Hand-over note after the visit to the pool dealers' group

They want a cordless tracked pool cleaning robot. Their customers are private owners who are tired of trailing cables and of brushing walls by hand. It must scrub and vacuum floor, walls and waterline.

**Pool:** up to 12 x 10 m and 2.5 m deep, chlorinated water, tile or liner. The robot also stands in the sun.

**Volume:** 30,000 a year.

**What they ask for**
- No larger than 550 x 440 x 300 mm, to suit their shelves and a car boot.
- 13.5 kg at most, dry.
- At least 10 m/min on the floor.
- At least 15 m³/h of water through the filter.
- Holds back sand of 0.15 mm. Room for 2.5 litres, or 1 kg of wet debris, emptied at the poolside without tools.
- At least 2 h on one charge with everything at full power. Recharged overnight, in 10 h.
- One person pulls it out by hand while it is still full of water. Count on 250 N.
- Set and started on the robot itself, without a phone.

**Safety**
- IP68 at the pool's full depth.
- The 12 mm test finger must not reach the pump's moving parts.
- It must not be able to start in its carton.

**Service:** dealers repair it with ordinary screwdrivers. They want to change a faulty sensor or panel without opening anything that keeps the water out.

**Our side:** we are a plastics moulder with a hand assembly line. Our moulds can have slides, but we have no unscrewing cores, so any moulded thread needs a second operation.

**Design reasoning**

**What the pool asks for**

The floor is 120 m² and the walls are 44 m x 2.5 m = 110 m². The brush touches the floor over about 0.21 m and at 10 m/min covers 2.1 m²/min, so one pass takes about 110 min. Whether two hours leaves enough time for turns has to be tested.

Three load cases size the structure:
- 250 N on the handle, robot full of water.
- A jammed track.
- Water pressure on everything sealed: 25 kPa at 2.5 m. I design for 3 m.

**1. Filter ahead, sealed box behind**

The basket stands over the inlet, just ahead of the middle. One sealed box with battery, motors and main board stands behind it. The alternative is to stack the basket on the box. That puts the basket's top at 140 + 128 = 268 mm, which leaves 32 mm under the height limit for lid, grip and the way to the pump. The inlet duct would also have to climb past the box.

In the box the layers just fit. The pack ends at z = 70 mm, the gearmotors lie from 71 to 107, and the pump motor starts at 116.

**2. Tracks that turn on the spot**

The axles are 315 mm apart and the track centres 345 mm, so the robot is wider than its contact is long and skids round easily. Each track is a TPU loop with inner teeth. It is moulded 10 mm short on about 1,145 mm, and this 0.9 % of stretch replaces a tensioner. The price is that a worn, slack track must be replaced.

**3. Drive: pinion and ring, not a shaft in the wheel**

- Need: the brush takes about 0.5 N m (estimate). Geared 40:17, that is 1.2 N m at the wheel. Climbing with 3 N of weight adds 3 x 0.082 / 2 = 0.12 N m.
- Supply: a 36 mm gearmotor gives 1 N m at 110 rpm. A 13-tooth pinion in a 66-tooth ring in the rear wheel multiplies this by 5.1. I rate the wheel at 4 N m, 9 N m peak.
- Speed: 110 / 5.08 = 21.7 rpm, x 529 mm of track per turn = 11.5 m/min.

Driving the wheel directly needs 4 N m from the gearhead, four times its rating, and puts the track's pull on motor shaft and seal. Here the wheel runs on its own stub.

At 9 N m the track pulls 9 / 0.082 = 110 N. The pinion's teeth see 1.77 N m / 13 mm = 136 N, or about 136 / (14 x 2 x 0.3) = 16 MPa, a quarter of acetal's yield stress of about 65 MPa, and 7 MPa at the rated 4 N m. A bush in the tub's side, close behind the teeth, keeps most of that force off the motor shaft.

**4. A brush without a motor**

Motors of its own would add two sealed shafts. Instead a gear on each front wheel drives its brush half through an idler, in the wheel's direction, at 51 rpm. If the brush jams and takes the full 9 N m, the teeth carry 9 / 0.03 = 300 N. That gives about 300 / (13.5 x 1.5 x 0.3) = 49 MPa, near acetal's limit. The motor's current limit, now 2 A, must be lowered until the teeth survive repeated jams.

The soft PVC fins reach 48.5 mm from an axis 48 mm above the floor. They overlap the floor by 0.5 mm in mid-length and not at all at the ends. Moulded fins need draft, which leaves them too stiff to bend further.

**5. Pump and grip on the wall**

A 72 mm propeller of 40 mm pitch turns at 2,800 rpm. Without slip it would move 1.87 m/s x 0.00354 m² = 24 m³/h. I count on 20. Shaft power is 0.19 N m x 293 rad/s = 56 W.

The jet leaves at the top and pushes the tracks on the wall with about 1,000 x 0.00556² / 0.00354 = 8.7 N. Foam floats and two steel ballast bars bring the weight under water to about 0.3 kg, or 3 N. Friction of 0.34 then holds it.

The motor is screwed to an anodised aluminium plate whose rim stands in the flow. A plastic roof alone would keep its heat in.

**6. Keeping water out**

- Box: PC-ABS with 4 mm walls. Its silicone gasket is squeezed from 3.2 to 2.4 mm, a gap that the cover's screw posts set.
- Shafts: one lip seal per drive, two on the pump.
- Leads: six M8 sockets on the cover, so panel, each sensor pod and charging socket unplug without opening the box. The charging plug has three pins and fits none of the others.
- Outside the box, the panel has its own sealed housing, the pods are potted and a cap seals the charging socket. The rest floods.

**7. Lifting it full**

The handle pocket is in the nose end of the shell, so the tail hangs down and drains through a flap. Two feet under the pocket are screwed to ramps on the tub, 125 N each, or nearly all 250 N on one if the hand pulls right over it. The tub takes the lift, not the thin deck.

**8. Energy and control**

Pump 56 / 0.75 = 75 W, plus two drives at about 18 W, makes 110 W. A pack of 28 cells holds 25.2 V x 10.4 Ah = 262 Wh. It charges at 1.3 A.

Four touch keys and their lamps lie under a flat lens ahead of the dome. Two screws beyond the ends of the panel's housing hold the lens to the shell. If it were glued in, a faulty panel would cost the dealer a whole shell. The screws bite into two ASA nuts glued under the shell's ledge, because a shell drawn aslant can't have upright screw holes of its own. POWER cuts every drive. A magnet cap in the belly works a reed switch that keeps the power off in the carton.

**Making**
- Outer skins: ASA, for sun. Tub, bottom cover and lid liner: ABS. All injection moulded, with walls mostly 2.3 to 3.8 mm thick. Slides form side holes.
- Shell and lid are drawn aslant, 30° and 27°, so that handle pocket and crest come out.
- Wheels and gears: acetal. Wheel bushings: HDPE, run in water.
- Basket: PP moulded over 100 micron polyester mesh.
- Impeller and flow guide: glass-filled PP.
- Gaskets and flaps: pressed silicone. Motor and cooling plates: stamped. Brush axle: turned 316.
- The charging cap's thread is tapped after moulding.
- Bought: motors, pack, 608 bearings, lip seals, O-rings, M8 connectors, infrared modules, 316 screws.

**Cables**
- Motor and battery leads stay inside the box. Leads from the cover to the main board have spare length, so the cover can be held 110 mm up while they are plugged in.
- Outer leads are 4.5 mm. Those to nose and panel are gripped in slotted ribs on the tub's sides.

**Assembly**
1. Fill the box: pack, cradle, board, drives. Fit the pump motor to the cover, plug in, close, test with air.
2. Add flow guide and impeller.
3. Put ballast, drain flap, charging socket and box into the tub, then the side pods.
4. Fit brush support and shell, into which the panel is already screwed. Drive the handle screws from below.
5. Fit brush, gears, pinions, nose and bottom cover.
6. Push on bushings, then wheels and track together. Add discs, side panels and wheel covers.
7. Fit the pump cover and lower in lid and basket.

Shell and nose screws near the axles are reached through windows in the wheels.

**Check against the brief**

| Target | Verdict |
|---|---|
| 550 x 440 x 300 mm | Met: about 499 over brush and track, 394 over ornaments, 270 high |
| 13.5 kg | Met: 12 kg |
| 10 m/min | Met at the motors' rated 24 V: 11.5. On a nearly empty pack, to be tested |
| 15 m³/h | To be tested: 20 expected |
| 0.15 mm sand | To be tested: the mesh is 0.1 mm, but the seam of the basket's door must hold sand back too |
| 2.5 litres, 1 kg | Met: 2.8 litres in the basket alone |
| 2 h at full power | Met with a new pack: 262 / 110 = 2.4 h. Missed once it has aged below 220 Wh, or 84 %, when it must be replaced: the cell maker must say after how many charges |
| 10 h charge | To be tested: 10.4 / 1.3 = 8 h, plus the tail of the charge |
| 250 N lift | To be tested |
| IP68 | To be tested |
| Test finger | Met: gaps under 8 mm in the grille, about 10 mm between the bars below the impeller |
| No start in carton | To be tested with the magnet cap fitted: its magnet must work the reed switch across about 10 mm |
| Set without a phone | Met: four touch keys. With a wet lens, to be tested |
| Chlorinated water, sun | To be tested: gears, tracks and cooling plate in chlorine, the pack's heat in a black hull |
| 30,000 a year | To be worked out: hand assembly time, with about 125 screws each |
| Emptied without tools | Met: lid and basket lift out together |
| Service with screwdrivers | Partly missed: panel, pods and charging socket can be changed with the box shut, but the shell covers their plugs and may have to come off first. The motors' hex socket screws, the charging socket's 19 mm nut and the M8 sockets' 12 mm nuts need other tools, and must become cross-head screws and finger nuts. Gyroscope and water electrodes need the box opened. They must become a potted unit outside the box with its own M8 plug. Its socket can take an electrode's place on the cover. Still to be worked out are the unit's board, its seat in the tub, the way of its lead, and how two electrodes so close together stay clear of a film of water |
| Walls and waterline | To be tested with an empty basket. Probably missed with 1 kg of wet sand in it |

Weak spots, all still open:
- A kilogram of wet sand adds about 0.5 kg under water. Holding the wall then needs friction of 0.9, and the robot will probably slip. Leaves weigh almost nothing there. The robot's software, not in the model yet, must therefore clean walls and waterline first, with the basket emptied before the start, and the floor last. The dealers' group must say whether that will do; if not, the pump must push harder.
- The brush touches the floor only lightly. If it fails to scrub in tests, it needs softer, longer fins.
- Wheel bushings have no seals, so sand will wear them. They are cheap to reach and change, but their life in sandy water has to be tested.
- There is no emergency stop besides the POWER key. To protect hands near brush and tracks, the software must stop all drives at a jam and when the water electrodes fall dry. On the box's cover they hang near the tail and leave the water late in the lift, so their new unit must sit beside the inlet, which has to stay under water at the waterline anyway. How soon they fall dry in a robot lifted full has to be tested.

To the dealers' group: the model that follows doesn't yet have the new unit for gyroscope and water electrodes. It holds up the release, for safety because the automatic stop comes too late without it, and because you asked for sensors that can be changed with the box shut.

design.py (build123d, millimetres) builds the pieces and their assembly, and ends with product, the parts list, where each made piece names the folder of its shop programs. Its other words: bodies: what moves as one, the first standing still; joins: how the copies of a body hold; joints: a tree, each at 0 in the pose drawn; after: joints that move first; holds_by: the pair that keeps a setting, or hand, or load; couples: gears, screws, belts and cables; followers: pushed along until they touch; rolls: how it runs on the floor; cables: drawn only; order: each copy with the way it comes from, and how far; show: about six seconds of the product at work; comes_out: pulls right out; along: threaded on before the wire is fixed; limbs: a latch, tab or flap that bends as part of its piece; yearly: how many are made in a year; spec: the ratings, loads, sizes and flows of such a product; drives: what moves each axis; tools: tool points with their payload. Part 1 of 4:

FILE: design.py
import functools
import math

from build123d import *
from build123d.topology import SkipClean


def tan(degrees):
    return math.tan(math.radians(degrees))


def polar(r, degrees, centre=(0, 0)):
    return centre[0] + r * math.cos(math.radians(degrees)), centre[1] + r * math.sin(math.radians(degrees))


# x runs to the robot's left, y from nose to tail. Pieces of the hull are drawn where they sit.
WALL = 2.5
DRAFT, SHUT_OFF = 0.6, 3  # the second where the halves of a mould shut on each other
SEAM = 0.3  # gap between two skins
AXLE_Y, AXLE_Z = 157.5, 89
X, Y, Z = Vector(1, 0, 0), Vector(0, 1, 0), Vector(0, 0, 1)

# Shell and nose
HULL_X = 151
DECK_R, RAIL_R = 77, 82  # about the axles
DECK_Z = AXLE_Z + DECK_R
RAIL_FOOT, RAIL_TOP = 135, 145
NOSE_SEAM, TAIL_END, LEG_END = 46, 29, 58  # degrees from level, about the axles
SHELL_TILT, LID_TILT = 30, 27  # the lines of draw lean aft and forward
SHELL_DRAW = Y * math.sin(math.radians(SHELL_TILT)) + Z * math.cos(math.radians(SHELL_TILT))
LID_DRAW = -Y * math.sin(math.radians(LID_TILT)) + Z * math.cos(math.radians(LID_TILT))

# The dome's edges, from the deck up: the control points of each one's left half, from nose to tail, and how far its blend reaches
TOE = [(0, -134, 166, 2), (35, -132, 166, 2), (76, -126, 166, 2), (109, -109, 166, 3), (128, -63, 166, 3), (130, -14, 166, 3), (131, 28, 166, 3), (133, 69, 166, 7),
       (131, 119, 166, 7), (120, 161, 168, 7), (114, 203, 157, 6), (105, 222, 131, 8), (87, 227, 122, 7), (45, 231, 112, 9), (0, 233, 105, 11)]  # x, y, z, blend
GROOVE = [(0, -125, 169, 3), (33, -123, 169, 3), (68, -114, 175, 4), (102, -95, 184, 6), (120, -61, 198, 9), (122, -14, 207, 12), (120, 24, 208, 15), (119, 70, 200, 14),
          (117, 115, 186, 10), (113, 158, 176, 6), (109, 195, 163, 5), (108, 211, 146, 7), (83, 216, 142, 11), (48, 218, 142, 15), (0, 221, 140, 18)]
BROW = [(0, -132, 186, 4), (36, -130, 187, 4), (70, -121, 194, 4), (95, -99, 211, 4), (104, -61, 230, 6), (105, -13, 240, 8), (104, 30, 239, 10), (106, 66, 227, 13),
        (107, 111, 208, 14), (107, 153, 188, 12), (107, 187, 169, 10), (103, 197, 161, 11), (85, 198, 164, 16), (45, 196, 173, 22), (0, 196, 176, 23)]
NECK = [(0, -128, 196, 7), (31, -124, 197, 7), (60, -113, 204, 7), (81, -93, 223, 9), (90, -58, 244, 9), (92, -8, 255, 8), (94, 33, 251, 9), (96, 66, 241, 12),
        (93, 91, 231, 16), (88, 109, 225, 20), (79, 120, 221, 24), (64, 130, 217, 27), (49, 135, 215, 28), (27, 138, 214, 28), (0, 138, 214, 28)]
SHOULDER = [(0, -130, 4), (34, -127, 4), (63, -115, 4), (79, -92, 5), (82, -58, 5), (82, -13, 7), (84, 33, 17), (83, 70, 23),
            (82, 93, 22), (75, 113, 18), (66, 128, 14), (54, 139, 10), (37, 149, 9), (18, 155, 8), (0, 156, 7)]  # on the crown: x, y, blend
CREST_FOOT = [(0, -120, 5), (4.5, -120, 6), (8.5, -117, 8), (8.5, -97, 8), (8, -58, 7), (9, -11, 5), (12.5, 31, 3), (12.5, 63, 3),
              (12.5, 79, 3), (12, 91, 3), (10.5, 98, 3), (8.5, 103, 3), (6, 106, 3), (3, 108, 3), (0, 109, 3)]
CREST_TOP = [(0, -129), (4.5, -129), (8, -125), (7.5, -105), (7, -64), (6.5, -11), (6, 31), (6, 62), (6, 77), (6, 87), (5.5, 92), (4.5, 96), (3.5, 99), (1.5, 101), (0, 101)]
CROWN = [(141, 3, 0, 76), (199, 4, 0.5, 34), (234, 5, 3, 16), (253.5, 5.5, 5, 7), (264.5, 5.5, 5.5, 3.5), (269, 4.5, 4.5, 1.5),
         (270, 3.5, 2, 0), (269.5, 3.5, 0, 0), (268, 3.5, 0, 0), (266, 3.5, 0, 0), (263, 3.5, 0, 0), (259, 3.5, 0, 0), (254, 3.5, 0, 0)]  # height, fall at CROWN_X, depth of the dish, height of the crest
CROWN_Y, CROWN_STEP, CROWN_X, CREST_X = -165, 30, 80, 6  # the crown's first row and their pitch; where the dish meets shoulder and crest
DOME_RIBS, DOME_HEM, DOME_HUB = 56, 6, (0, 40, 120)  # it is closed inside the deck
STRIP_NOSE, STRIP_W, STRIP_R = -127.5, (13, 10.5), 4  # wide at the nose and at the grip
STRIP_T, STRIP_SINK, STRIP_DIVE = 1.4, 1.3, -105  # it lies on the crest's nose, and sinks in from STRIP_DIVE on, until it is flush at the grip
LID_SEAM = Plane((0, 37, 231), x_dir=X, z_dir=(0, 4, -1))  # the lid lies before it
COVER_SEAM = Plane((0, 37, 231), x_dir=X, z_dir=(0, -2, 9))  # the pump cover lies over it
WELL = [(101, -164), (113, -136), (116, -128), (132, -30), (132, 30)]  # half the outline of the step that takes lens and lid
LENS_REAR, APRON_BEVEL = -138.5, 20  # the lid's apron is bevelled from below, clear of the lens's gate
LEDGE_Z, LEDGE_T = DECK_Z - WALL, 2.3
HATCH_X, HATCH_FRONT = 109, -124  # the basket's way in
CORE_SLOT = (130, -8)  # half width and front of the slot through which the core forms the hump's edge
HANDLE_W, HANDLE_REAR, HANDLE_GAP, HANDLE_DEPTH = 166, (-168, 165), 26, 66
HANDLE_T, HANDLE_FOOT = 3.8, (40, 23, 82)  # the pocket's wall; where a foot of it stands on the tub: aside, ahead of its rear edge, and deep
HANDLE_FEET = [Plane((0, *HANDLE_REAR), x_dir=X, z_dir=-SHELL_DRAW).from_local_coords((s * HANDLE_FOOT[0], *HANDLE_FOOT[1:])) for s in (-1, 1)]
SCREW_R = 58  # about the axles, so that a driver reaches these screws through the wheels' windows
SHELL_SCREWS = [polar(SCREW_R, 110, (-AXLE_Y, AXLE_Z)), (-100, 153), (0, 153), (100, 153), polar(SCREW_R, 10, (AXLE_Y, AXLE_Z))]
NOSE_SCREWS = [polar(SCREW_R, a, (-AXLE_Y, AXLE_Z)) for a in (150, 188)]
MOUTH_X, MOUTH_Z = 133, 88
EYE_X, EYE_Z, EYE_FLOOR = 109.5, 122, -212
WINDOW_W, WINDOW_H = 30, 15
CHARGE_X, CHARGE_Z, CHARGE_D = 94, 91, 40
SOCKET_THREAD, SOCKET_L = (16, 1), 12  # M16 x 1
CAP_Y, CAP_BORE, CAP_DISC = 215.1, 9, (15, 5)  # the sealing disc fills the thread's run-out, and is squeezed by a sixth
GRIP_W, GRIP_Y, GRIP_FLOOR = 100, 15, 234
STRIP_PEGS, LID_GATE = (-110, -60, -15), (-121.5, 5)  # the lid's gate lies under a pocket in the strip: y, diameter
PUMP_Y, GRILLE_D = 91, 72
GRILLE_RINGS, GRILLE_HUB, GRILLE_SPOKES, STAY_SINK = (10.5, 19, 27.5), 5, (30, 150, 270), 1.5

# Thread-forming screws: diameter, pilot hole, clearance hole, boss
SMALL, MEDIUM, LARGE = (2.9, 2.3, 3.3, 6), (3.5, 2.75, 3.9, 7.5), (4.2, 3.3, 4.6, 8.5)

# Chassis tub and bottom cover
SIDE_X, RIM_X = 137, 146
FLOOR_Z, FLOOR_T = 18, 3.5
BELLY_Z, BELLY_FRONT, BELLY_SCREWS = AXLE_Z - DECK_R, -149, [(s * x, y) for s in (-1, 1) for x, y in ((90, -134), (86, 27), (110, 150))]
ARCH_R, ARCH_T, TAIL_R = 50, 3, 71
BACK_Y, BACK_TOP = 211, 152
BACK_EDGE = [(135, 38), (135, 140.7), (110, 140.7), (55, 147), (8, 149.5)]  # half the back wall, whose top follows the shell
INLET_Y, INLET_W, INLET_L, THROAT_Z = -83, 160, 30, 38
DRAIN_W, DRAIN_Z = 95, (47, 63)
DRAIN_PLUGS, DRAIN_PLUG_Z = (-30, 0, 30), 71
BALLAST = (25.4, 12.7, 130)  # 1 x 1/2 inch bar
BALLAST_AT, BALLAST_HOLES = (116, -8), 90  # brings the weight under the centre of buoyancy
MAGNET_AT, MAGNET_D, MAGNET = (-76, 112), 20, (15, 4)  # the magnet cap's seat, and its disc
DOOR_RESTS = (-75, -30, 30, 75)
RIB_X, RIB_TOP, AXLE_RIBS = 121, 150, (-171, -139, 144, 171)
STUB_RIB, STUB_RIB_Z = [(80, 6), (105, 13.5), (192, 13.5), (210, 8), (227, 8)], 23  # y and height; over and under the rear axle
RAMP_W, RAMP_L = 23, 36  # the room for screw and driver under each of the handle's feet
LEAD_D, LEAD_SLOT, LEAD_X = 4.5, -78, 127.5
GROMMET = (20, 15, 1.5, 25, 2)  # hole, bore, wall, flange, its thickness

# Wheels and tracks; heights count outward from the tub's side
TRACK_X, TRACK_W, TOOTH_Z = 152, 40.5, (4, 38.5)
TRACK_STRETCH = 2.5  # at each end: 10 on a loop of 1145
TRACK_IN, TRACK_OUT, TOOTH_R = 82, 85.5, 78
WHEEL_TEETH, RUN_TEETH = 42, 25
STUB_D, STUB_L, STUB_BOSS = 30, 45, 29
BUSH_T, BUSH_LUGS = 2.2, 37
RIM_R, RIM_T, RIM_Z, WEB_Z = 77.5, 3.2, (16, 53.8), (36.5, 40)
COG_Z = (18.5, 52)  # from the flange that guides the track to 2 short of the side panel
COVER_R, COVER_FACE, COVER_T = 80, 3.2, 2.3
STAR = [(70, 92), (57, 75), (27, -25)]  # one arm of the ornament: radius, angle
STAR_FIELD = [(37, 82), (32, 70), (14, -42)]
STAR_T, STAR_PEG = 3, (50, 84)
HOOK_R, HOOK_AT, HOOK_W, BARB = 38, 79, 10, 0.7
WHEEL_GATE, WHEEL_GATE_D = polar(HOOK_R, HOOK_AT + 60), 4  # a post on the web that takes the gate, under the cover
PEG_D, STAKE_D, STAKE_H = 3, 5.4, 1.2

# Gears, 20 degrees
DRIVE_M, RING_TEETH, PINION_TEETH, DRIVE_SHIFT = 2, 66, 13, 0.3
BRUSH_M, SUN_TEETH, IDLER_TEETH, BRUSH_TEETH = 1.5, 40, 17, 17
DRUM_D, DRUM_Z = 64.4, 16
BACKLASH = 0.15  # off each tooth
MOTOR_Y = AXLE_Y - DRIVE_M * (RING_TEETH - PINION_TEETH) / 2
PINION_Z, PINION_NECK, NECK_BUSH = (17, 31), 20, (-2, 14.5)
GEAR_Z, IDLER_PIN, JOURNAL_D, HEX_AF = (1.3, 14.8), 15, 16, 13

# Brush
BRUSH_Y, BRUSH_Z, BRUSH_R, FINS = -203.5, 48, 48.5, 22  # the fins end at the floor, which flicks each by 0.5: drafted fins are too stiff to reach under the tracks
FIN_T, FIN_ROUND, FIN_SLOPES = (3.3, 2.6), 1.2, (5.5, 4)  # thick at root and tip; the slopes of the outer and the inner end
BRUSH_X = (2.5, 131.5)
CORE_D, SLEEVE_D, FLANGE_D, SLEEVE_LIP = 54, 60, 63, 2
FLANGE_DISH, FLANGE_STUDS = (22, 48, 1), 20
ROD_D, ROD_L, ROD_THREAD = 7.94, 283, (9, 12)  # 5/16 inch bar, tapped and drilled so deep for M4
SUPPORT_Y, SUPPORT_Z, SUPPORT_SCREWS = -170, 101, 24

# Side panel and its sweep (y, z)
PANEL_X, PANEL_T, PANEL_H, PANEL_R = 194, 3, 157, 81.2
SWEEP_T, SWEEP_SINK = 1.8, 1.3
SWEEP_TOP = [(-8, 167.5), (9, 162), (41, 140), (74, 115)]
SWEEP_UNDER = [(-6, 121), (15, 115), (36, 96), (57, 65), (74, 30)]
SWEEP_TIP = (118, 10.5)
SWEEP_PEGS = [(-85, 152), (-5, 140), (55, 105), (77, 45)]
SCOOP_CORNER, SCOOP_SLOPE = (-109, 16), 0.058
SIDE_EYE = (-45, 128.5)
PANEL_POSTS, PANEL_HOOK_Y, POST_D = [(-36, 76), (36, 76), (0, 33), (40, 138)], 68, 11
FLOAT_R, FLOAT_Z, FLOAT_T, FLOAT_STEP = 85, (17, 160), 35.6, (142, 6)
LID_FLOAT, LID_FLOAT_AT = (34.5, 74, 62), (80.75, -23)
POD_EARS, POD_EAR_Z, POD_DEPTH = 33, 8, 14
MODULE, MODULE_Z, POD_WINDOW_Z = (24, 12, 1.6), -2.6, 0.6  # the infrared module's board, its face, and the inside of the pod's window
SIDE_POD_X = PANEL_X - PANEL_T - 0.3

# Basket, door and liner
BASKET_W, BASKET_L, BASKET_Y, BASKET_T, BASKET_DRAFT = 196, 130, -53, 2.2, 1
BASKET_Z = (33, LEDGE_Z - 0.3 - WALL)
BASKET_SCREWS = [(x, y) for x in (-103.5, 103.5) for y in (-68, 2)]
PANES_Z, PANE_H, MESH_T, MESH_R = (76, 130), 48, 0.3, 3
HINGE_Y, HINGE_Z, HINGE_X, EYE_W = 14, 37, 78, 24
PIN_HOLE, PIN_EYE = 2.95, 3.3  # for a grooved pin 3 x 12, ISO 8746, which is 3.2 over its ridges
DUCT_W, DUCT_L, DUCT_Y, DUCT_Z = 171, 49, -86.5, 56
FLAP_T, FLAP_RIBS, FLAP_PLUGS, FLAP_PLUG_Y = 1.5, 5, (-60, 0, 60), -104
LATCH_Z, LATCH_RIB, LATCH_BITE, LATCH_BEND = 49, 4, 1.8, 8
HOOD_W, HOOD_L, HOOD_Y = 124, 105.9, -34.55
GRIP_JOINT = Plane((0, 18.6, GRIP_FLOOR - WALL), x_dir=X, z_dir=(0, -1, tan(SHUT_OFF)))  # where the pump cover's half of the grip pocket begins
HOOD_VENTS = [(-25, -18), (25, -18)]
HOOD_SLOPE = Plane((0, -31, GRIP_FLOOR), x_dir=X, z_dir=LID_DRAW)
LID_SCREWS = [HOOD_SLOPE.from_local_coords((x, v, 0)) for x in (-40, 40) for v in (-48, -16)]
CATCH_Y, CATCH_T, CATCH_BEND = (-50, -30), 2.4, 3.6
LID_LIFT, DOOR_SWING = 400, 111

# Sealed box
BOX_W, BOX_L, BOX_Y, BOX_R, BOX_T = 183, 154, 112, 17, 4
BOX_Z, COVER_Z, BOX_FOOT_R = (22.3, 133.2), 135.6, 9
FLOOR_RIBS, DOWEL_X, DOWEL_D = range(-48, 49, 12), 42, 6
BOX_FEET = [(x, y) for x in (-78, 78) for y in (80, 144)]
BOX_SCREWS = [(x, BOX_Y + s * (BOX_L / 2 + 7)) for s in (-1, 1) for x in (-72, -24, 24, 72)] + [(s * (BOX_W / 2 + 7), BOX_Y + y) for s in (-1, 1) for y in (-54, -8, 40)]
CORD_D, NIB_L, NIB_PITCH = 3.2, 5.3, 36
MOTOR_X, PAD_X, CAP_T = 91, 100, 4
PORT_D, CAP_SCREWS = 57, 53
PLATE_D, PLATE_T, PLATE_PCD = 56, 1.5, 48
MOTOR_PCD, PILOT_D, PILOT_H = 28, 22, 2.5  # flange of a 36 mm planetary gearhead, 4 x M3
MOTOR_HOLE, PLATE_HOLE, PLATE_PILOT = 3.2, 3.1, 8.8
SHAFT_D, SHAFT_FLATS, FLAT_L = 8, 6, 17
SEAT_D, SEAT_W = 22, 7  # 608 bearing and 8 x 22 x 7 shaft seal
REAMED_D = SEAT_D - 0.07  # stays tight on the bearing to 65 C
CAP_BEARING, CAP_SEAL = 6, 15  # from the motor's face
GEAR_MOTOR = (36, 39.5, 47.5, 40)  # diameter, gearhead, motor, shaft
PUMP_MOTOR = (42, 60, 70)  # diameter, length, shaft
PUMP_Z, TOWER_D, TOWER_PCD, TOWER_RING = 176, 69, 60, 45
COOLER_D, COOLER_T, COOLER_HOLES = 90, 1.9, (PILOT_D + 0.2, MOTOR_HOLE + 0.1)  # with room for the anodised skin
PORT_RING, RING_CORD = 59, 2
PUMP_BEARING, PUMP_SEAL = 7, 16.5
GUIDE_Z, GUIDE_PCD, RING_Z, IMPELLER_D = 198, 50, (224, 258), 72
GUARD_BARS, COVER_SCREWS = 21, [(-32, 32), (32, 32)]
BLADES, BLADE_PITCH, BLADE_SPAN, HUB_D = 4, 40, 70, 26  # left-handed: turning anticlockwise from above, they lift 20 m3/h at 2800 rpm and 0.19 N m
BLADE_MID, BLADE_T = 1.7, (0.8, 1.9, 2.4, 2.4, 2.2, 1.6, 0.8)  # from the leading edge
PACK, PACK_Y, PACK_Z, CELL_D = (131, 134, 38), 112, 32, 18.6
PACK_BOARD, PACK_BOARD_Y = (70, 30, 6), 64  # its protection board, on top
PAD, PACK_PAD_X, PAD_R = (14, 110, 8), 58, 3
CRADLE_SCREWS, CRADLE_Z = [(x, y) for x in (-76, 76) for y in (58, 166)], 39
LEAD_SOCKETS = {"J7": (62, 72), "J12": (62, 92), "J6": (-62, 52), "J8": (-62, 72), "J13": (-62, 92), "J9": (62, 112)}  # M8, by the board's socket that each is wired to
LEAD_SEAT, LEAD_TAIL, PLUG_BEND, PLUG_ARM = 3, 15, 15.5, 24
ELECTRODES, ELECTRODE_BOSS, ELECTRODE_POST = [(-40, 152), (40, 152)], 1, 4
MAIN_BOARD, MAIN_AT, BOARD_T, BOARD_R = (164, 56), (0, 154, 80.5), 1.6, 2
MAIN_HOLES = [(x, y) for x in (-62, 0, 62) for y in (-23.5, 17.5)]
PANEL_BOARD, PANEL_AT, PANEL_HOLES = (166, 16), (0, -151, 159), [(-77, 0), (13, 0), (77, 0)]
TRAY, TRAY_T, TRAY_TONGUE, TRAY_SPOUT = (172, 21, 16), 1.6, 1, 50
LENS_SCREWS = [(s * 97, PANEL_AT[1]) for s in (-1, 1)]  # beyond the housing's ends, so that they don't pierce its sealed room
LAMP_PITCH, KEY_PAD, KEY_WINDOW, KEY_R = 20, (14, 10, 4), 4.5, 2
KEYS_X = [k * LAMP_PITCH for k in range(-3, 1)]
MAIN_SOCKETS = {"J1": (74, -19), "J2": (42, -22), "J3": (-42, -22), "J4": (16, -21), "J5": (-16, -22), "J6": (-18, 23), "J7": (18, 23), "J8": (-41, 23), "J9": (74, 22), "J10": (-74, -22), "J11": (44, 23),
                "J12": (33, 23), "J13": (-52, 23)}


def sculpted(make):
    """Builds a lofted piece once, and leaves the edges of its lofts unmerged."""
    @functools.cache
    @functools.wraps(make)
    def once(*sizes):
        before, SkipClean.clean = SkipClean.clean, False
        try:
            return make(*sizes)
        finally:
            SkipClean.clean = before

    return once


def beyond(plane, gap=0.0):
    """All that lies on the side to which the plane's normal points."""
    return Solid.make_box(1400, 1400, 700, Plane(plane.from_local_coords((-700, -700, gap)), plane.x_dir, plane.z_dir))


def block(x0, x1, y0, y1, z0, z1):
    return Solid.make_box(abs(x1 - x0), abs(y1 - y0), abs(z1 - z0), Plane((min(x0, x1), min(y0, y1), min(z0, z1))))


def hermite(a, b, p, q, t):
    return a * ((1 + 2 * t) * (1 - t) ** 2) + p * (t * (1 - t) ** 2) + b * (t * t * (3 - 2 * t)) + q * (t * t * (t - 1))


def faired(rows, at):
    """The values of a table at a place between its rows, on a cubic B-spline."""
    k = min(max(int(at), 1), len(rows) - 3)
    t = at - k
    weights = ((1 - t) ** 3, 3 * t ** 3 - 6 * t * t + 4, 3 * (t + t * t - t ** 3) + 1, t ** 3)
    return [sum(w * v for w, v in zip(weights, column)) / 6 for column in zip(*rows[k - 1:k + 3])]


def on_edge(half, at):
    """A place on one of the dome's edges, which crosses the middle square."""
    before, after = [(-x, *rest) for x, *rest in (half[1], half[-2])]
    return faired([before, *half, after], at + 1)


def crown_point(x, y):
    """The dome's top, which is dished between the crest and the shoulders."""
    top, fall, dish, _ = faired(CROWN, (y - CROWN_Y) / CROWN_STEP)
    out = math.hypot(x, CREST_X) / CROWN_X
    return Vector(x, y, top - fall * (x / CROWN_X) ** 2 - dish * 4 * out * (1 - out))


def crest_point(x, y):
    return Vector(x, y, crown_point(CREST_X, y).Z + faired(CROWN, (y - CROWN_Y) / CROWN_STEP)[-1])


def rib_corners(at):
    """The corners of one of the dome's ribs, the reach of their blends, and the deck's normal at its toe."""
    toe, *flank, shoulder, foot = [on_edge(half, at) for half in (TOE, GROOVE, BROW, NECK, SHOULDER, CREST_FOOT)]
    axle = Vector(toe[0], min(toe[1], AXLE_Y), AXLE_Z)
    up = (Vector(toe[:3]) - axle).normalized()
    start = axle + up * (DECK_R - 0.1)
    inward = Vector(flank[0][:3]) - start
    inward = (inward - up * inward.dot(up)).normalized()
    corners = [start, start + (inward + up * tan(2)) * toe[3], *[Vector(p[:3]) for p in flank], crown_point(*shoulder[:2]), crown_point(*foot[:2]), crest_point(*on_edge(CREST_TOP, at))]
    return corners, [0, *[p[-1] for p in (toe, *flank, shoulder, foot)], 0], up


def on_leg(corners, k, t):
    """A place on a leg of a rib. All legs are straight but the last but one, which follows the crown."""
    a, b = corners[k:k + 2]
    p = a + (b - a) * t
    if k != len(corners) - 3:
        return p
    return crown_point(p.X, p.Y) + (a - crown_point(a.X, a.Y)) * (1 - t) + (b - crown_point(b.X, b.Y)) * t


def heading(corners, k, t):
    return (on_leg(corners, k, t + 0.01) - on_leg(corners, k, t - 0.01)) * 50


def sunk_rib(at, wall):
    """A rib's corners so far under the skin, and how much of each leg's two ends the blends take."""
    corners, reach, up = rib_corners(at)
    ahead, behind = rib_corners(at + 1e-4)[0], rib_corners(at - 1e-4)[0]
    sunk, blends = [corners[0] - up * 1.1 * wall], [[0, 0]]
    for k in range(1, len(corners) - 1):
        before, after = heading(corners, k - 1, 1).normalized(), heading(corners, k, 0).normalized()
        a, b = [(ahead[k] - behind[k]).cross(way).normalized() for way in (before, after)]
        shift = (a + b) * (-wall / (1 + a.dot(b)))
        sunk.append(corners[k] + shift)
        blends[-1][1] = max(blends[-1][1] + shift.dot(before), 0.6)
        blends.append([max(reach[k] - shift.dot(after), 0.6), reach[k + 1]])
    top = X.cross(crest_point(0, corners[-1].Y + 1) - crest_point(0, corners[-1].Y - 1)).normalized()
    return [*sunk, corners[-1] - (b + top) * (wall / (1 + b.dot(top)))], blends


def dome_rib(at, wall):
    """One rib, from the deck to the crest: the points of its blends and legs, by turns."""
    corners, blends = sunk_rib(at, wall)
    start, lead, bands = corners[0], heading(corners, 0, 0), []
    for k in range(1, len(blends)):
        long = ((corners[k + 1] - corners[k]).length ** 4 + (sum(blends[k]) / 0.88) ** 4) ** 0.25  # so that the blends leave some of the leg over
        t0, t1 = blends[k][0] / long, 1 - blends[k][1] / long
        (a, p), (b, q) = [(on_leg(corners, k, t), heading(corners, k, t)) for t in (t0, t1)]
        bands += [(start, a, lead * 2, p * 2 * t0), (a, b, p * (t1 - t0), q * (t1 - t0))]
        start, lead = b, q * (1 - t1)
    return [[hermite(*band, n / 5) for n in range(6)] for band in bands]


@functools.cache
def dome(wall):
    """Lid, pump cover and hump in one, so far under the skin, lofted band by band."""
    def ring(points):
        return Wire([Edge.make_spline(list(points), [X * points[1].X, -X * points[-2].X], parameters=list(range(len(points))), scale=False)])

    ribs = [dome_rib(k * (len(TOE) - 1) / DOME_RIBS, wall) for k in range(DOME_RIBS + 1)]
    bands = [[ring(points) for points in zip(*band)] for band in zip(*ribs)]
    toe, top = bands[0][0], bands[-1][-1].edge()
    hem = toe.translate(-Z * DOME_HEM)
    side = [Shell.make_loft(rings).face() for rings in bands] + [Shell.make_loft([hem, end], ruled=True).face() for end in (toe, Vertex(*DOME_HUB))]
    solid = Solid(Shell([*side, *[f.mirror(Plane.YZ) for f in side], Face.make_surface_from_curves(top, top.mirror(Plane.YZ))]))
    return solid if solid.volume > 0 else Solid(solid.wrapped.Reversed())


def wrapped(section, nose, tail):
    """A section (x, radius) led round the front axle from the angle nose, along the deck, and round the rear axle down to the angle tail."""
    def face(y):
        return Face(Wire.make_polygon([(x, y, AXLE_Z + r) for x, r in section]))

    front = Solid.revolve(face(-AXLE_Y), 90 - nose, Axis((0, -AXLE_Y, AXLE_Z), X))
    rear = Solid.revolve(face(AXLE_Y), 90 + tail, Axis((0, AXLE_Y, AXLE_Z), -X))
    return Solid.extrude(face(-AXLE_Y), Y * 2 * AXLE_Y).fuse(front, rear).clean()


def pin(at, way, d, length, draft=DRAFT):
    """A round hole or peg, d across where it starts, that narrows on its way."""
    plane = Plane(at, z_dir=way)
    return Solid.make_cone(d / 2, d / 2 - length * tan(draft), length, plane) if draft else Solid.make_cylinder(d / 2, length, plane)


def post(top, way, d, length, draft=-DRAFT):
    """A boss or hole that meets a lofted skin."""
    return Solid.make_loft([Wire.make_circle(d / 2 - s * tan(draft), Plane(Vector(top) + way * s, z_dir=way)) for s in (0, length)])


def boss(top, way, d, length):
    """A boss, d across at its top, that widens on its way to the wall."""
    return pin(top, way, d, length, -DRAFT)


def slab(at, way, w, h, length, r=0.0, draft=DRAFT, across=X):
    """A rib, pad or pocket of w by h where it starts, that narrows on its way, or widens with a negative draft."""
    if draft < 0:
        more = length * tan(-draft)
        return slab(Vector(at) + way * length, -way, w + 2 * more, h + 2 * more, length, r and r + more, -draft, across)
    with BuildPart() as pad:
        with BuildSketch():
            RectangleRounded(w, h, r) if r else Rectangle(w, h)
        extrude(amount=length, taper=draft)
    return pad.part.solid().moved(Plane(at, x_dir=across, z_dir=way).location)


def outline(points, plane=Plane.XY):
    return Face(Wire.make_polygon([plane.from_local_coords(p) for p in points]))


def section(*points):
    """Half a section (radius, height), to revolve about z."""
    return outline(points, Plane.XZ)


def both_sides(half):
    return [*half, *[(-x, y) for x, y in half[::-1]]]


def ringed(points, count, z=0.0):
    """The points (radius, angle) of one tooth or arm, repeated all round."""
    return Wire.make_polygon([(*polar(r, a + 360 * k / count), z) for k in range(count) for r, a in points])


def shaft_bore(floor, length):
    """The seat of a motor's shaft with its two flats, from its floor down to a lead-in."""
    flats = [beyond(Plane((s * (SHAFT_FLATS / 2 + 0.03), 0, floor), z_dir=(s, 0, tan(0.55)))) for s in (-1, 1)]
    return pin((0, 0, floor), -Z, SHAFT_D + 0.06, length, -0.55).cut(*flats).fuse(pin((0, 0, floor - length), Z, SHAFT_D + 1.4, 1.5, 45))


def ring_groove(at, bore, way=1):
    """The groove of an O-ring in a face, which stretches the ring a little, so that it stays in."""
    r, deep = bore / 2 + 0.35, way * 0.75 * RING_CORD
    return Solid.revolve(section((r, 0), (r + 2.7, 0), (r + 2.7, deep), (r, deep)), 360, Axis.Z).moved(Location(at))


def gear(module, teeth, z0, z1, shift=0.0, backlash=BACKLASH, tip=1.0, root=1.25, full=None):
    """Involute teeth, the first along x, that are drafted from z0 toward z1 and have their full size at the height full."""
    pitch = module * teeth / 2
    base = pitch * math.cos(math.radians(20))

    def involute(r):
        return math.sqrt(max(r / base, 1) ** 2 - 1) - math.acos(min(base / r, 1))

    def rim(z):
        more = (abs((z0 if full is None else full) - z0) - abs(z - z0)) * tan(DRAFT)
        half = (module * (math.pi / 2 + 2 * shift * tan(20)) - backlash) / 2 / pitch + involute(pitch) + more / base
        low, high = pitch + module * (shift - root) + more, pitch + module * (shift + tip) + more
        flank = [(r, math.degrees(half - involute(r))) for r in (low + (high - low) * k / 4 for k in range(5))]
        edges = []
        for k in range(teeth):
            up, down, ahead = [[Vector(*polar(r, 360 * n / teeth + way * a), z) for r, a in flank] for n, way in ((k, -1), (k, 1), (k + 1, -1))]
            edges += [Edge.make_spline(up), Edge.make_line(up[-1], down[-1]), Edge.make_spline(down[::-1]), Edge.make_line(down[0], ahead[0])]
        return Wire(edges)

    return Solid.make_loft([rim(z0), rim(z1)], ruled=True)


def heat_stakes(spots, way, through, staked):
    """Pegs through a wall, with their heads as set, or as moulded with the same volume."""
    if not staked:
        return [pin(p, way, PEG_D, through + STAKE_H * (STAKE_D / (PEG_D - 0.08)) ** 2) for p in spots]
    return [pin(p, way, PEG_D, through).fuse(pin(Vector(p) + way * through, way, STAKE_D, STAKE_H, 0)) for p in spots]


def plugs(spots, through):
    """Barbed rubber plugs that are pulled down through a wall."""
    plug = Solid.revolve(section((0, 0), (2, 0), (2, -through), (2.7, -through), (2.7, -through - 0.6), (1.2, -through - 4), (0, -through - 4)), 360, Axis.Z)
    return [plug.moved(Location(p)) for p in spots]


# ---------------------------------------------------------------- Shell, nose, lid and pump cover

@functools.cache
def deck(wall):
    """The body between the tracks: a deck, sunk between two rails and the brow of the nose."""
    end, past, shift = HULL_X + 4 * wall, 2 * wall, wall * 0.24
    body = wrapped(both_sides([(end, 0), (end, RAIL_R - wall), (RAIL_TOP + shift, RAIL_R - wall), (RAIL_FOOT + shift, DECK_R - wall)]), NOSE_SEAM - past, TAIL_END + past)
    centre = (-AXLE_Y, AXLE_Z)
    with BuildPart() as brow:
        with BuildSketch(Plane.YZ):
            with BuildLine():
                arc = CenterArc(centre, RAIL_R - wall, 102, 78 - NOSE_SEAM + past)
                Polyline(arc @ 1, centre, arc @ 0)
            make_face()
        extrude(amount=RAIL_TOP + 3, both=True)
        dish = Plane((0, *polar(RAIL_R + 4, 122, centre)), x_dir=X, z_dir=(0, *polar(1, 122)))
        add(slab(dish.from_local_coords((0, 40, -wall * 1.4)), -dish.z_dir, 2 * RAIL_TOP + 22, 120, 22, 44, 45), mode=Mode.SUBTRACT)
    return body.fuse(brow.part).clean()


def handle_pocket(wall):
    rear = Vector(0, *HANDLE_REAR)
    plane = Plane(rear + SHELL_DRAW * 4, x_dir=X, z_dir=SHELL_DRAW)
    with BuildPart() as pocket:
        with BuildSketch() as mouth:
            with Locations((0, -HANDLE_GAP / 2)):
                Rectangle(HANDLE_W + 2 * wall, HANDLE_GAP + 2 * wall)
            fillet(mouth.vertices().group_by(Axis.Y)[0], 5 + wall)
            fillet(mouth.vertices().group_by(Axis.Y)[-1], 19 + wall)
        extrude(amount=HANDLE_DEPTH + 4 + wall, taper=1)
    return pocket.part.solid().moved(plane.location * Rot(0, 180, 0))


def handle_foot(at):
    """A screw boss under the pocket's front wall, with a gusset across its floor"""
    ahead, high = HANDLE_FOOT[1], HANDLE_FOOT[2] - HANDLE_DEPTH - 1
    aft = SHELL_DRAW.cross(X)
    gusset = slab(at + aft * ahead / 2, SHELL_DRAW, 2, ahead, high, draft=-DRAFT).cut(beyond(Plane(at, z_dir=aft * tan(27) - SHELL_DRAW)))
    return boss(at, SHELL_DRAW, LARGE[3], high).fuse(gusset)


def well(gap, z0, z1):
    """The outline of lens and lid on the deck, larger by gap."""
    with BuildPart() as step:
        with BuildSketch(Plane.XY.offset(z0)) as plan:
            Polygon(*both_sides(WELL), align=None)
            fillet(plan.vertices().group_by(Axis.Y)[0], 7)
            if gap:
                offset(amount=gap, kind=Kind.INTERSECTION)
        extrude(amount=z1 - z0)
    return step.part.solid()


def tabs(spots, draw, clip):
    """Lugs that reach from a rail over the bosses on the tub's sides."""
    return [slab(Vector(s * (RIM_X + 1.25), y, z) - draw * 7, draw, 2.2, 16, 52, draft=-DRAFT) & clip for s in (-1, 1) for y, z in spots]


def tab_holes(spots):
    return [pin((s * (RIM_X - 0.5), y, z), X * s, MEDIUM[2], 3.5, 0) for s in (-1, 1) for y, z in spots]


@sculpted
def shell_body(wall):
    hump = dome(wall).cut(beyond(LID_SEAM.reverse(), 2 * wall - SEAM / 2))
    body = deck(wall).cut(well(wall, LEDGE_Z - wall * LEDGE_T / WALL, 200).cut(beyond(LID_SEAM, SEAM / 2 + wall)), handle_pocket(wall * HANDLE_T / WALL))
    return body.fuse(hump)


@sculpted
def make_upper_shell():
    with BuildPart() as shell:
        add(shell_body(0), clean=False)
        add([shell_body(WALL), beyond(COVER_SEAM)], clean=False, mode=Mode.SUBTRACT)
        # Hatch for the basket, and slot for the panel's housing
        lean = tan(SHELL_TILT)
        for x, y0, y1 in ((HATCH_X, HATCH_FRONT, 10), (*CORE_SLOT, 20.5), (TRAY[0] / 2 + 0.4, PANEL_AT[1] - TRAY[1] / 2 - 0.3, PANEL_AT[1] + TRAY[1] / 2 + 0.3 + LEDGE_T * lean)):
            with BuildSketch(Plane.XY.offset(LEDGE_Z + 0.5)):
                with Locations((0, (y0 + y1) / 2 + 0.5 * lean)):
                    RectangleRounded(2 * x, y1 - y0, 1 if y0 > HATCH_FRONT else 3)
            extrude(amount=4.2, dir=-SHELL_DRAW, clean=False, mode=Mode.SUBTRACT)
        seam = Plane((0, -AXLE_Y, AXLE_Z), x_dir=X, z_dir=(0, *polar(1, 270 - NOSE_SEAM)))
        floor = Vector(0, *HANDLE_REAR) - SHELL_DRAW * HANDLE_DEPTH - X.cross(-SHELL_DRAW) * 6
        cup = (handle_pocket(HANDLE_T) & beyond(seam)).cut(handle_pocket(0), *[pin(floor + X * x, -SHELL_DRAW, 3, HANDLE_T, 0) for x in (-50, 50)])  # with two drain holes
        add([cup, *[handle_foot(p) for p in HANDLE_FEET], *tabs(SHELL_SCREWS, SHELL_DRAW, deck(WALL / 2))], clean=False)
        port = pin((CHARGE_X, AXLE_Y + DECK_R - 7, CHARGE_Z), Y, CHARGE_D - 2, 9, -35)  # bevelled, for the charging cap
        lens_holes = [pin(Vector(*p, LEDGE_Z - LEDGE_T / 2) + SHELL_DRAW * 4, -SHELL_DRAW, 5, 8, 0) for p in LENS_SCREWS]  # aslant, and wide enough for upright screws
        add([port, *tab_holes(SHELL_SCREWS), *lens_holes, *[pin(p, SHELL_DRAW, LARGE[1], 13.6, 0.5) for p in HANDLE_FEET]], clean=False, mode=Mode.SUBTRACT)
    return shell.part


def nose_drum(wall):
    return pin((-HULL_X, -AXLE_Y, AXLE_Z), X, 2 * (RAIL_R - wall), 2 * HULL_X, 0)


@functools.cache
def make_nose():
    centre = (-AXLE_Y, AXLE_Z)
    eyes = [Vector(s * EYE_X, EYE_FLOOR, EYE_Z) for s in (-1, 1)]
    with BuildPart() as nose:
        with BuildSketch(Plane.YZ):
            with BuildLine():
                outer, inner = [CenterArc(centre, r, 180 - NOSE_SEAM + 0.2, NOSE_SEAM + LEG_END) for r in (RAIL_R, RAIL_R - WALL)]
                Line(outer @ 0, inner @ 0)
                Line(outer @ 1, inner @ 1)
            make_face()
        extrude(amount=HULL_X, both=True)
        with BuildSketch(Plane.XZ.offset(AXLE_Y)):  # the brush's mouth, between two legs
            with Locations((0, MOUTH_Z - 60)):
                RectangleRounded(2 * MOUTH_X, 120, 5)
        extrude(amount=RAIL_R + 5, mode=Mode.SUBTRACT)
        inside = nose_drum(WALL / 2)
        # Wells for the infrared pods, and the bosses that hold them
        add([slab(e + Y * WALL, -Y, WINDOW_W + 6.4, WINDOW_H + 6.4, 35, 5, -2) & inside for e in eyes])
        pods = [e + Y * (WALL + POD_EAR_Z) + Z * (s * POD_EARS / 2) for e in eyes for s in (-1, 1)]
        add([boss(p, -Y, SMALL[3], 45) & inside for p in pods])
        add([pin(p, -Y, SMALL[1], 16, 0.5) for p in pods], mode=Mode.SUBTRACT)
        add([slab(e, -Y, WINDOW_W + 2, WINDOW_H + 2, 35, 3, -2) for e in eyes], mode=Mode.SUBTRACT)
        add([slab(e - Y, Y, WINDOW_W + 0.3, WINDOW_H + 0.3, 5, 2, 0) for e in eyes], mode=Mode.SUBTRACT)
        add([slab(e, -Y, WINDOW_W + 7, WINDOW_H + 7, 35, 5, -3).cut(nose_drum(0.8)) for e in eyes], mode=Mode.SUBTRACT)  # bezel
        add(tabs(NOSE_SCREWS, -Y, inside))
        add(tab_holes(NOSE_SCREWS), mode=Mode.SUBTRACT)
    return nose.part


def strip_pegs(d, length, lift):
    return [pin(Vector(0, y, strip_seat(y)) + LID_DRAW * lift, -LID_DRAW, d, length, 0) for y in STRIP_PEGS]


def grip_edge():
    """The front of the grip slot, which faces aft."""
    return Plane(crest_point(0, GRIP_Y), x_dir=X, z_dir=HOOD_SLOPE.y_dir)


def strip_seat(y, rise=0.0):
    """The height of the strip's underside; with a rise, that of its bed, which runs out of the crest."""
    return crest_point(0, y).Z + min(STRIP_SINK * (STRIP_DIVE - y) / (GRIP_Y - STRIP_DIVE), rise)


def strip_band(gap, low, high, rise=0.0):
    """The strip's outline, larger by gap, between two heights over its seat."""
    plane = Plane(crest_point(0, STRIP_NOSE), x_dir=X, z_dir=LID_DRAW)
    long = plane.to_local_coords(grip_edge().origin).Y + 8
    with BuildPart() as band:
        with BuildSketch(Plane.YZ):
            with BuildLine():
                under, over = [Spline([(y, strip_seat(y, rise) + h) for y in range(int(STRIP_NOSE) - 5, GRIP_Y + 15, 5)]) for h in (low, high)]
                Line(under @ 0, over @ 0)
                Line(under @ 1, over @ 1)
            make_face()
        extrude(amount=STRIP_W[0], both=True)
        with BuildSketch(plane) as plan:
            Polygon(*both_sides([(STRIP_W[0] / 2 + gap, -gap), (STRIP_W[1] / 2 + gap, long)]), align=None)
            fillet(plan.vertices().group_by(Axis.Y)[0], STRIP_R + gap)
        extrude(amount=60, both=True, mode=Mode.INTERSECT)
    return band.part


@sculpted
def make_lid():
    with BuildPart() as lid:
        add(dome(0))
        split(bisect_by=Plane.XY.offset(LEDGE_Z))
        front = Plane((0, LENS_REAR + SEAM, DECK_Z), z_dir=(0, -1, -tan(APRON_BEVEL)))
        add(well(-SEAM, LEDGE_Z, DECK_Z).cut(beyond(front)))  # apron
        add(dome(WALL), mode=Mode.SUBTRACT)
        split(bisect_by=LID_SEAM.offset(-SEAM / 2), keep=Keep.BOTTOM)
        with BuildSketch(Plane.XY.offset(grip_edge().origin.Z + 4)):  # grip slot
            with Locations((0, GRIP_Y - 4 * tan(LID_TILT) + 40)):
                RectangleRounded(GRIP_W, 80, 14)
        extrude(amount=18, dir=-LID_DRAW, mode=Mode.SUBTRACT)
        add([post(p, LID_DRAW, LARGE[3], 50) & dome(WALL / 2) for p in LID_SCREWS])
        add([post(p, LID_DRAW, LARGE[1], 45, 0.5) & dome(WALL + 0.5) for p in LID_SCREWS], mode=Mode.SUBTRACT)
        add(strip_band(0.1, 0, 3, rise=1), mode=Mode.SUBTRACT)  # the strip's bed
        add(strip_pegs(PEG_D + 0.2, 6, 1), mode=Mode.SUBTRACT)
    return lid.part


def make_lid_strip():
    with BuildPart() as strip:
        add(strip_band(0, 0.02, STRIP_T))
        split(bisect_by=grip_edge().offset(-SEAM), keep=Keep.BOTTOM)
        add(strip_pegs(PEG_D, 3.5, 0.6))
        add(pin(crest_point(0, LID_GATE[0]) - LID_DRAW, LID_DRAW, LID_GATE[1] + 2, 1.4), mode=Mode.SUBTRACT)
    return strip.part


def grille_top():
    return Plane(crown_point(0, PUMP_Y) - Z * 1.3, x_dir=X, z_dir=X.cross(crown_point(0, PUMP_Y + 30) - crown_point(0, PUMP_Y - 30)))


def grip_room(more):
    y0, y1 = HINGE_Y - 10, PUMP_Y - IMPELLER_D / 2 - 7.5 + more
    return slab((0, (y0 + y1) / 2, GRIP_FLOOR - more), Z, GRIP_W + 2 * more, y1 - y0, 45, draft=-DRAFT)

@sculpted
def make_pump_cover():
    top, centre = 280, Vector(0, PUMP_Y, 0)
    grille_z = grille_top().origin.Z - 5.5
    with BuildPart() as cover:
        add(dome(0), clean=False)
        split(bisect_by=COVER_SEAM.offset(SEAM / 2))
        split(bisect_by=LID_SEAM.offset(SEAM / 2))
        add(dome(WALL), clean=False, mode=Mode.SUBTRACT)
        # Collar round the flow guide, and the grille
        lugs = [slab(centre + Vector(*polar(IMPELLER_D / 2 + 4.9, a), RING_Z[1] - 4), Z, 2, 2, 20, draft=-DRAFT) for a in (0, 90, 180)]
        add([part & dome(WALL / 2) for part in (post(centre + Z * RING_Z[1], Z, GRILLE_D + 5, 20, -1.5), *lugs)], clean=False)
        add(post(centre + Z * (RING_Z[1] - 1), Z, GRILLE_D + 0.5, 20, 1.5), clean=False, mode=Mode.SUBTRACT)
        rings = [post(centre + Z * grille_z, Z, 2 * r + 2.4, 12, -1.5).cut(post(centre + Z * (grille_z - 1), Z, 2 * r - 2.4, 14, 1.5)) for r in GRILLE_RINGS]
        inner, outer = GRILLE_RINGS[0], GRILLE_D / 2 + 1.5
        spokes = [slab(centre + Vector(*polar(inner / 2 + 0.5, a), grille_z + 0.5), Z, inner - 1, 1.6, 12, draft=-DRAFT, across=polar(1, a)) for a in GRILLE_SPOKES]
        stays = [slab(centre + Vector(*polar((inner + outer) / 2, a), grille_z + 0.3), Z, outer - inner, 2, 12, draft=-DRAFT, across=polar(1, a)).cut(beyond(grille_top(), -STAY_SINK)) for a in GRILLE_SPOKES]
        add(rings[0].fuse(*rings[1:], post(centre + Z * grille_z, Z, GRILLE_HUB, 12, -1.5), *spokes, *stays).cut(beyond(grille_top())), clean=False)
        # Rear half of the grip pocket, whose floor is screwed to the flow guide
        y0, y1 = GRIP_JOINT.origin.Y - 1, PUMP_Y - IMPELLER_D / 2 - 5
        floor = Vector(0, (y0 + y1) / 2, GRIP_FLOOR)
        tray = slab(floor - Z * WALL, Z, GRIP_W + 5, y1 - y0, top - GRIP_FLOOR, draft=-DRAFT) & dome(WALL / 2)
        under_lid = block(-GRIP_W, GRIP_W, 0, PUMP_Y, RING_Z[1], top).cut(beyond(LID_SEAM), dome(WALL + 0.5))
        add(tray.cut(under_lid, beyond(GRIP_JOINT)), clean=False)
        add([grip_room(0), *[pin((x, y, GRIP_FLOOR + 1), -Z, MEDIUM[2], WALL + 2, 0) for x, y in COVER_SCREWS]], clean=False, mode=Mode.SUBTRACT)
    return cover.part


def make_panel_lens():
    with BuildPart() as lens:
        add(well(-SEAM, LEDGE_Z, DECK_Z))
        split(bisect_by=Plane.XZ.offset(-LENS_REAR))
        with BuildSketch(Plane.XY.offset(LEDGE_Z)):  # groove for the housing's rim and its adhesive
            with Locations((0, PANEL_AT[1])):
                RectangleRounded(TRAY[0] + 0.3, TRAY[1] + 0.3, 3.15)
                RectangleRounded(TRAY[0] - 2 * TRAY_T - 0.3, TRAY[1] - 2 * TRAY_T - 0.3, 1.25, mode=Mode.SUBTRACT)
        extrude(amount=TRAY_TONGUE, mode=Mode.SUBTRACT)
        add([pin((*p, LEDGE_Z), Z, MEDIUM[2], WALL, 0) for p in LENS_SCREWS], mode=Mode.SUBTRACT)
    return lens.part


def make_panel_housing():
    w, l, deep = TRAY
    board = PANEL_AT[2] - LEDGE_Z
    with BuildPart() as tray:
        add(slab((0, 0, TRAY_TONGUE), -Z, w, l, deep + TRAY_TONGUE, 3))
        add(slab((0, 0, TRAY_TONGUE), -Z, w - 2 * TRAY_T, l - 2 * TRAY_T, deep + TRAY_TONGUE - 1.8, 1.4), mode=Mode.SUBTRACT)
        add(slab((sum(KEYS_X) / len(KEYS_X), 0, board), -Z, 1.3, l - TRAY_T, deep + board - 1, draft=-DRAFT))  # props the board under the keys
        add([boss((x, y, board), -Z, SMALL[3], deep + board - 1) for x, y in PANEL_HOLES])
        add([pin((x, y, board), -Z, SMALL[1], deep + board - 1.5, 0.5) for x, y in PANEL_HOLES], mode=Mode.SUBTRACT)
        add(boss((TRAY_SPOUT, 0, -deep - 7), Z, 13, 7.5))  # spout for the cable's seal
        add([pin((TRAY_SPOUT, 0, -deep - 7), Z, 9, 7), pin((TRAY_SPOUT, 0, -deep), Z, 5.4, 2, 0)], mode=Mode.SUBTRACT)
    return tray.part


def make_lens_nut():
    """Lies under the shell's ledge, which is drawn aslant and can't have an upright boss. Its top lies on z = 0."""
    with BuildPart() as block_nut:
        add([slab((0, 0, 0), -Z, 14, 12, WALL, 2), boss((0, 0, -9.5), Z, MEDIUM[3], 8.5)])
        add(pin((0, 0, 0), -Z, MEDIUM[1], 10, 0.5), mode=Mode.SUBTRACT)
    return block_nut.part


def make_key_pad():
    """Conductive foam between a key's copper and the lens; the lamp shines through its window."""
    with BuildPart() as pad:
        with BuildSketch():
            RectangleRounded(*KEY_PAD[:2], KEY_R)
            Circle(KEY_WINDOW / 2, mode=Mode.SUBTRACT)
        extrude(amount=KEY_PAD[2])
    return pad.part


def make_sensor_pod():
    """Infrared-clear cup; its window looks along z."""
    with BuildPart() as pod:
        add(slab((0, 0, 0), Z, WINDOW_W, WINDOW_H, WALL, 2))
        add([slab((0, 0, -POD_EAR_Z - 1), way, WINDOW_W + 4, WINDOW_H + 4, deep, 3) for way, deep in ((Z, POD_EAR_Z + 1), (-Z, POD_DEPTH - POD_EAR_Z - 1))])
        with BuildSketch(Plane.XY.offset(-POD_EAR_Z)):
            SlotCenterToCenter(POD_EARS, 7.5, rotation=90)
            with GridLocations(0, POD_EARS, 1, 2):
                Circle(SMALL[2] / 2, mode=Mode.SUBTRACT)
        extrude(amount=-2)
        add(pod_room(), mode=Mode.SUBTRACT)
    return pod.part


def lens_room():
    return slab((0, 0, MODULE_Z), Z, MODULE[0] - 3, MODULE[1] - 1.5, POD_WINDOW_Z - MODULE_Z, 1)


def pod_room():
    """The module's board lies between ribs, on a rim that keeps the resin from its lenses"""
    w, l, _ = MODULE
    ribs = [slab((0, 0, -5), Z, WINDOW_W + 1, 1, 6, draft=-DRAFT), *[slab((s * w / 4, 0, -5), Z, 1, WINDOW_H + 1, 6, draft=-DRAFT) for s in (-1, 1)]]
    with BuildPart() as room:
        add([slab((0, 0, -POD_DEPTH), Z, WINDOW_W, WINDOW_H, POD_DEPTH - 2, 1.2), slab((0, 0, -2), Z, WINDOW_W - 4, WINDOW_H - 4, POD_WINDOW_Z + 2, 1)])
        add([*ribs, slab((0, 0, MODULE_Z), Z, w - 1, l + 0.5, 4, draft=-DRAFT)], mode=Mode.SUBTRACT)
        add([slab((0, 0, MODULE_Z), -Z, w + 0.3, l + 0.3, 3, draft=-5), lens_room()])
    return room.part.solid()


def make_charging_cap(bore=SOCKET_THREAD[0]):
    """Screws on the socket; its face looks along z."""
    deep, face = AXLE_Y + DECK_R - CAP_Y, CAP_BORE + WALL
    with BuildPart() as cap:
        revolve(section((bore / 2 + 0.07, 0), (10.8, 0), (11, CAP_BORE), (CHARGE_D / 2 - 0.8, CAP_BORE), (CHARGE_D / 2 - 1, deep - 2), (CHARGE_D / 2 - 3.4, deep - 2), (CHARGE_D / 2 - 3.6, face), (0, face),
                        (0, CAP_BORE), (bore / 2 - 0.02, CAP_BORE)), Axis.Z)
        add(slab((0, -4.5, face - 1), Z, 15, 13, 6, 5))  # loop under the grip bar
        add(slab((0, -4.5, face), Z, 11, 9, 5, 3, -DRAFT), mode=Mode.SUBTRACT)
        add(slab((0, 1, face - 1), Z, CHARGE_D - 6, 3.4, deep - face + 1, 1))  # grip bar
        add(pin((0, 11, face - 1), Z, 7, 4))  # index mark
        add(pin((0, 11, face + 3), -Z, 3.6, 3), mode=Mode.SUBTRACT)
    return cap.part


def make_cap_seal():
    with BuildPart() as disc:
        with BuildSketch():
            Circle(CAP_DISC[0] / 2)
        extrude(amount=CAP_DISC[1])
    return disc.part


# ---------------------------------------------------------------- Chassis

def idler_place():
    reach, span = BRUSH_M * (SUN_TEETH + IDLER_TEETH) / 2, BRUSH_M * (IDLER_TEETH + BRUSH_TEETH) / 2
    apart, toward = math.hypot(BRUSH_Y + AXLE_Y, BRUSH_Z - AXLE_Z), math.atan2(BRUSH_Z - AXLE_Z, BRUSH_Y + AXLE_Y)
    return polar(reach, math.degrees(toward + math.acos((apart ** 2 + reach ** 2 - span ** 2) / (2 * apart * reach))), (-AXLE_Y, AXLE_Z))


def side_outline(inset):
    """The tub's side, which lies under shell and nose."""
    front, rear = (-AXLE_Y, AXLE_Z), (AXLE_Y, AXLE_Z)
    under_deck, under_nose = DECK_R - WALL - 0.2 - inset, RAIL_R - WALL - 0.2 - inset
    low = math.degrees(math.asin((AXLE_Z - FLOOR_Z - inset) / under_deck))
    with BuildSketch() as side:
        with BuildLine():
            a = CenterArc(front, under_deck, 90, 90 - NOSE_SEAM + inset)
            b = CenterArc(front, under_nose, 184 - NOSE_SEAM + inset, NOSE_SEAM + LEG_END - inset)
            c = CenterArc(rear, under_deck, -low, 90 + low)
            Line(a @ 1, b @ 0)
            Polyline(b @ 1, (-AXLE_Y - 20, FLOOR_Z + inset), c @ 0)
            Line(c @ 1, a @ 0)
        make_face()
    return side.face()


def tub_wedge(x0, z0, x1, z1):
    return Solid.extrude(outline(both_sides([(x0, z0), (x1, z1)]), Plane.XZ.offset(-300)), -Y * 600)


@functools.cache
def tub_room():
    """The tub's inside, over floor, brush arch and tail."""
    rear, brush, top = (AXLE_Y, AXLE_Z), (BRUSH_Y, BRUSH_Z), 200
    low = math.degrees(math.asin((AXLE_Z - FLOOR_Z - FLOOR_T) / TAIL_R))
    with BuildPart() as room:
        with BuildSketch(Plane.YZ):
            with BuildLine():
                tail = CenterArc(rear, TAIL_R, -low, low - TAIL_END - 2)
                arch = CenterArc(brush, ARCH_R + ARCH_T, 1, 116)  # ends in a shelf that meets the nose
                Polyline(tail @ 1, (280, (tail @ 1).Y), (280, top), (-280, top), (-280, (arch @ 1).Y), arch @ 1)
                Polyline(arch @ 0, ((arch @ 0).X + 0.5, FLOOR_Z + FLOOR_T), tail @ 0)
            make_face()
        extrude(amount=SIDE_X, both=True)
        add(tub_wedge(MOUTH_X + 0.2, FLOOR_Z, MOUTH_X + 0.2 + (top - FLOOR_Z) * tan(DRAFT), top), mode=Mode.INTERSECT)
    return room.part.solid()


@functools.cache
def tub_mouth():
    """The brush's room under the arch."""
    with BuildPart() as mouth:
        with BuildSketch(Plane.YZ):
            with BuildLine():
                arch = CenterArc((BRUSH_Y, BRUSH_Z), ARCH_R, 1, 123)
                lip = polar(ARCH_R + ARCH_T, 122, (BRUSH_Y, BRUSH_Z))
                Polyline(arch @ 1, lip, (-280, lip[1]), (-280, -30), ((arch @ 0).X + 1.2, -30), arch @ 0)
            make_face()
        extrude(amount=SIDE_X, both=True)
        add(tub_wedge(MOUTH_X + 0.8, -30, MOUTH_X + 0.8 - 130 * tan(DRAFT), 100), mode=Mode.INTERSECT)
    return mouth.part.solid()


def neck(z):
    """The diameter of the drive pinion's neck at a height."""
    return PINION_NECK + 2 * z * tan(DRAFT)


def neck_seat(z):
    """And that of its bush's seat in the tub."""
    return neck(z) + 4.5


def stub_rib(z):
    """Keeps the rear stub square against the track's pull, and falls away under the shell's lug"""
    (y0, _), (y1, _) = STUB_RIB[0], STUB_RIB[-1]
    profile = outline([(SIDE_X + high, y) for y, high in [(y0, -1), *STUB_RIB, (y1, -1)]])
    return slab((SIDE_X - 0.5, (y0 + y1) / 2, z), X, y1 - y0, 2.2, RIM_Z[0], across=Y) & Solid.extrude(profile, Z * DECK_Z)


def tub_side():
    """The left side wall, with its rim, axle stubs and bosses."""
    def at(spot, height):
        return Vector(SIDE_X + height, *spot)

    rim, inner = RIM_X - SIDE_X, MOUTH_X - 1
    axles, idler = [(-AXLE_Y, AXLE_Z), (AXLE_Y, AXLE_Z)], idler_place()
    screws, pinion, pin_end = SHELL_SCREWS + NOSE_SCREWS, (MOTOR_Y, AXLE_Z), GEAR_Z[1] + 0.3
    pod, pod_seat = [(SIDE_EYE[0], SIDE_EYE[1] + s * POD_EARS / 2) for s in (-1, 1)], SIDE_POD_X - POD_EAR_Z - 2 - SIDE_X
    with BuildPart() as side:
        add(Solid.extrude_taper(side_outline(0), Z * (RIM_X - 0.3 - inner), DRAFT).moved(Plane.YZ.offset(inner).location))
        pocket = Solid.extrude_taper(side_outline(2.2), Z * rim, DRAFT)
        add(pocket.mirror(Plane.XY).moved(Plane.YZ.offset(RIM_X).location), mode=Mode.SUBTRACT)
        ribs = [((y, (FLOOR_Z + LEDGE_Z) / 2), 2, LEDGE_Z - FLOOR_Z - 2.5) for y in (-100, 0, 80)] + [((0, z), 196, 2) for z in (50, 112)]
        add([slab(at(p, -0.5), X, w, h, rim - 2, across=Y) for p, w, h in ribs])
        add([stub_rib(AXLE_Z + s * STUB_RIB_Z) for s in (-1, 1)])
        add([pin(at(p, 0), X, STUB_D, STUB_L) for p in axles])
        add([pin(at(p, STUB_L), -X, STUB_D - 5.4, STUB_L) for p in axles], mode=Mode.SUBTRACT)
        add([slab(at(p, 0), X, w, h, STUB_BOSS - 2, across=Y) for p in axles for w, h in ((STUB_D - 3, 2), (2, STUB_D - 3))])
        add([boss(at(p, STUB_BOSS), -X, LARGE[3], STUB_BOSS) for p in axles])
        add([boss(at(p, rim), -X, MEDIUM[3], rim) for p in screws])
        add([boss(at(p, rim - 0.3), -X, POST_D + 4.4, rim) for p in PANEL_POSTS])
        add(boss(at(pinion, NECK_BUSH[1]), -X, neck_seat(NECK_BUSH[1]) + 5, NECK_BUSH[1]))
        add([pin(at(idler, 0), X, IDLER_PIN, pin_end), pin(at(idler, 0), X, IDLER_PIN + 5, GEAR_Z[0] - 0.2)])
        add(pin(at(idler, pin_end), -X, IDLER_PIN - 4.2, pin_end - 1).cut(boss(at(idler, pin_end), -X, MEDIUM[3] - 1, pin_end)), mode=Mode.SUBTRACT)
        add([boss(at(p, pod_seat), -X, SMALL[3], pod_seat) for p in pod])  # posts of the side's infrared pod
        holes = [pin(at(p, STUB_BOSS), -X, LARGE[1], STUB_BOSS, 0.5) for p in axles] + [pin(at(p, rim), -X, MEDIUM[1], 15, 0.5) for p in screws]
        holes += [pin(at(p, rim), -X, POST_D + 0.4, rim) for p in PANEL_POSTS] + [pin(at(idler, pin_end), -X, MEDIUM[1], 14, 0.5)] + [pin(at(p, pod_seat), -X, SMALL[1], 12, 0.5) for p in pod]
        holes += [pin(at(pinion, NECK_BUSH[1]), -X, neck_seat(NECK_BUSH[1]), 21), pin(at((BRUSH_Y, BRUSH_Z), 0), -X, JOURNAL_D + 2, 6, 0)]
        holes += [pin(at(SIDE_EYE, 0), -X, GROMMET[0], 6, 0), pin(at(SIDE_EYE, 0), -X, GROMMET[3] + 0.4, SIDE_X - inner_side(SIDE_EYE[1]) - GROMMET[2], 0)]
        holes += [pin(at((y, AXLE_Z + s * BUSH_LUGS / 2), 0), -X, 3.8, 6) for y, _ in axles for s in (-1, 1)]
        holes += [slab(at((s * (PANEL_HOOK_Y - 1.6), AXLE_Z), 0), -X, 3.4, 14, 6, across=Y) for s in (-1, 1)]
        add(holes, mode=Mode.SUBTRACT)
    return side.part


def back_wall():
    """Shuts the drain's room off from the pump."""
    return slab((0, BACK_Y - 1.7, BACK_TOP), -Z, 2 * SIDE_X, 1.5, BACK_TOP - 20, draft=-0.5) & Solid.extrude(outline(both_sides(BACK_EDGE), Plane.XZ), Y * 300)
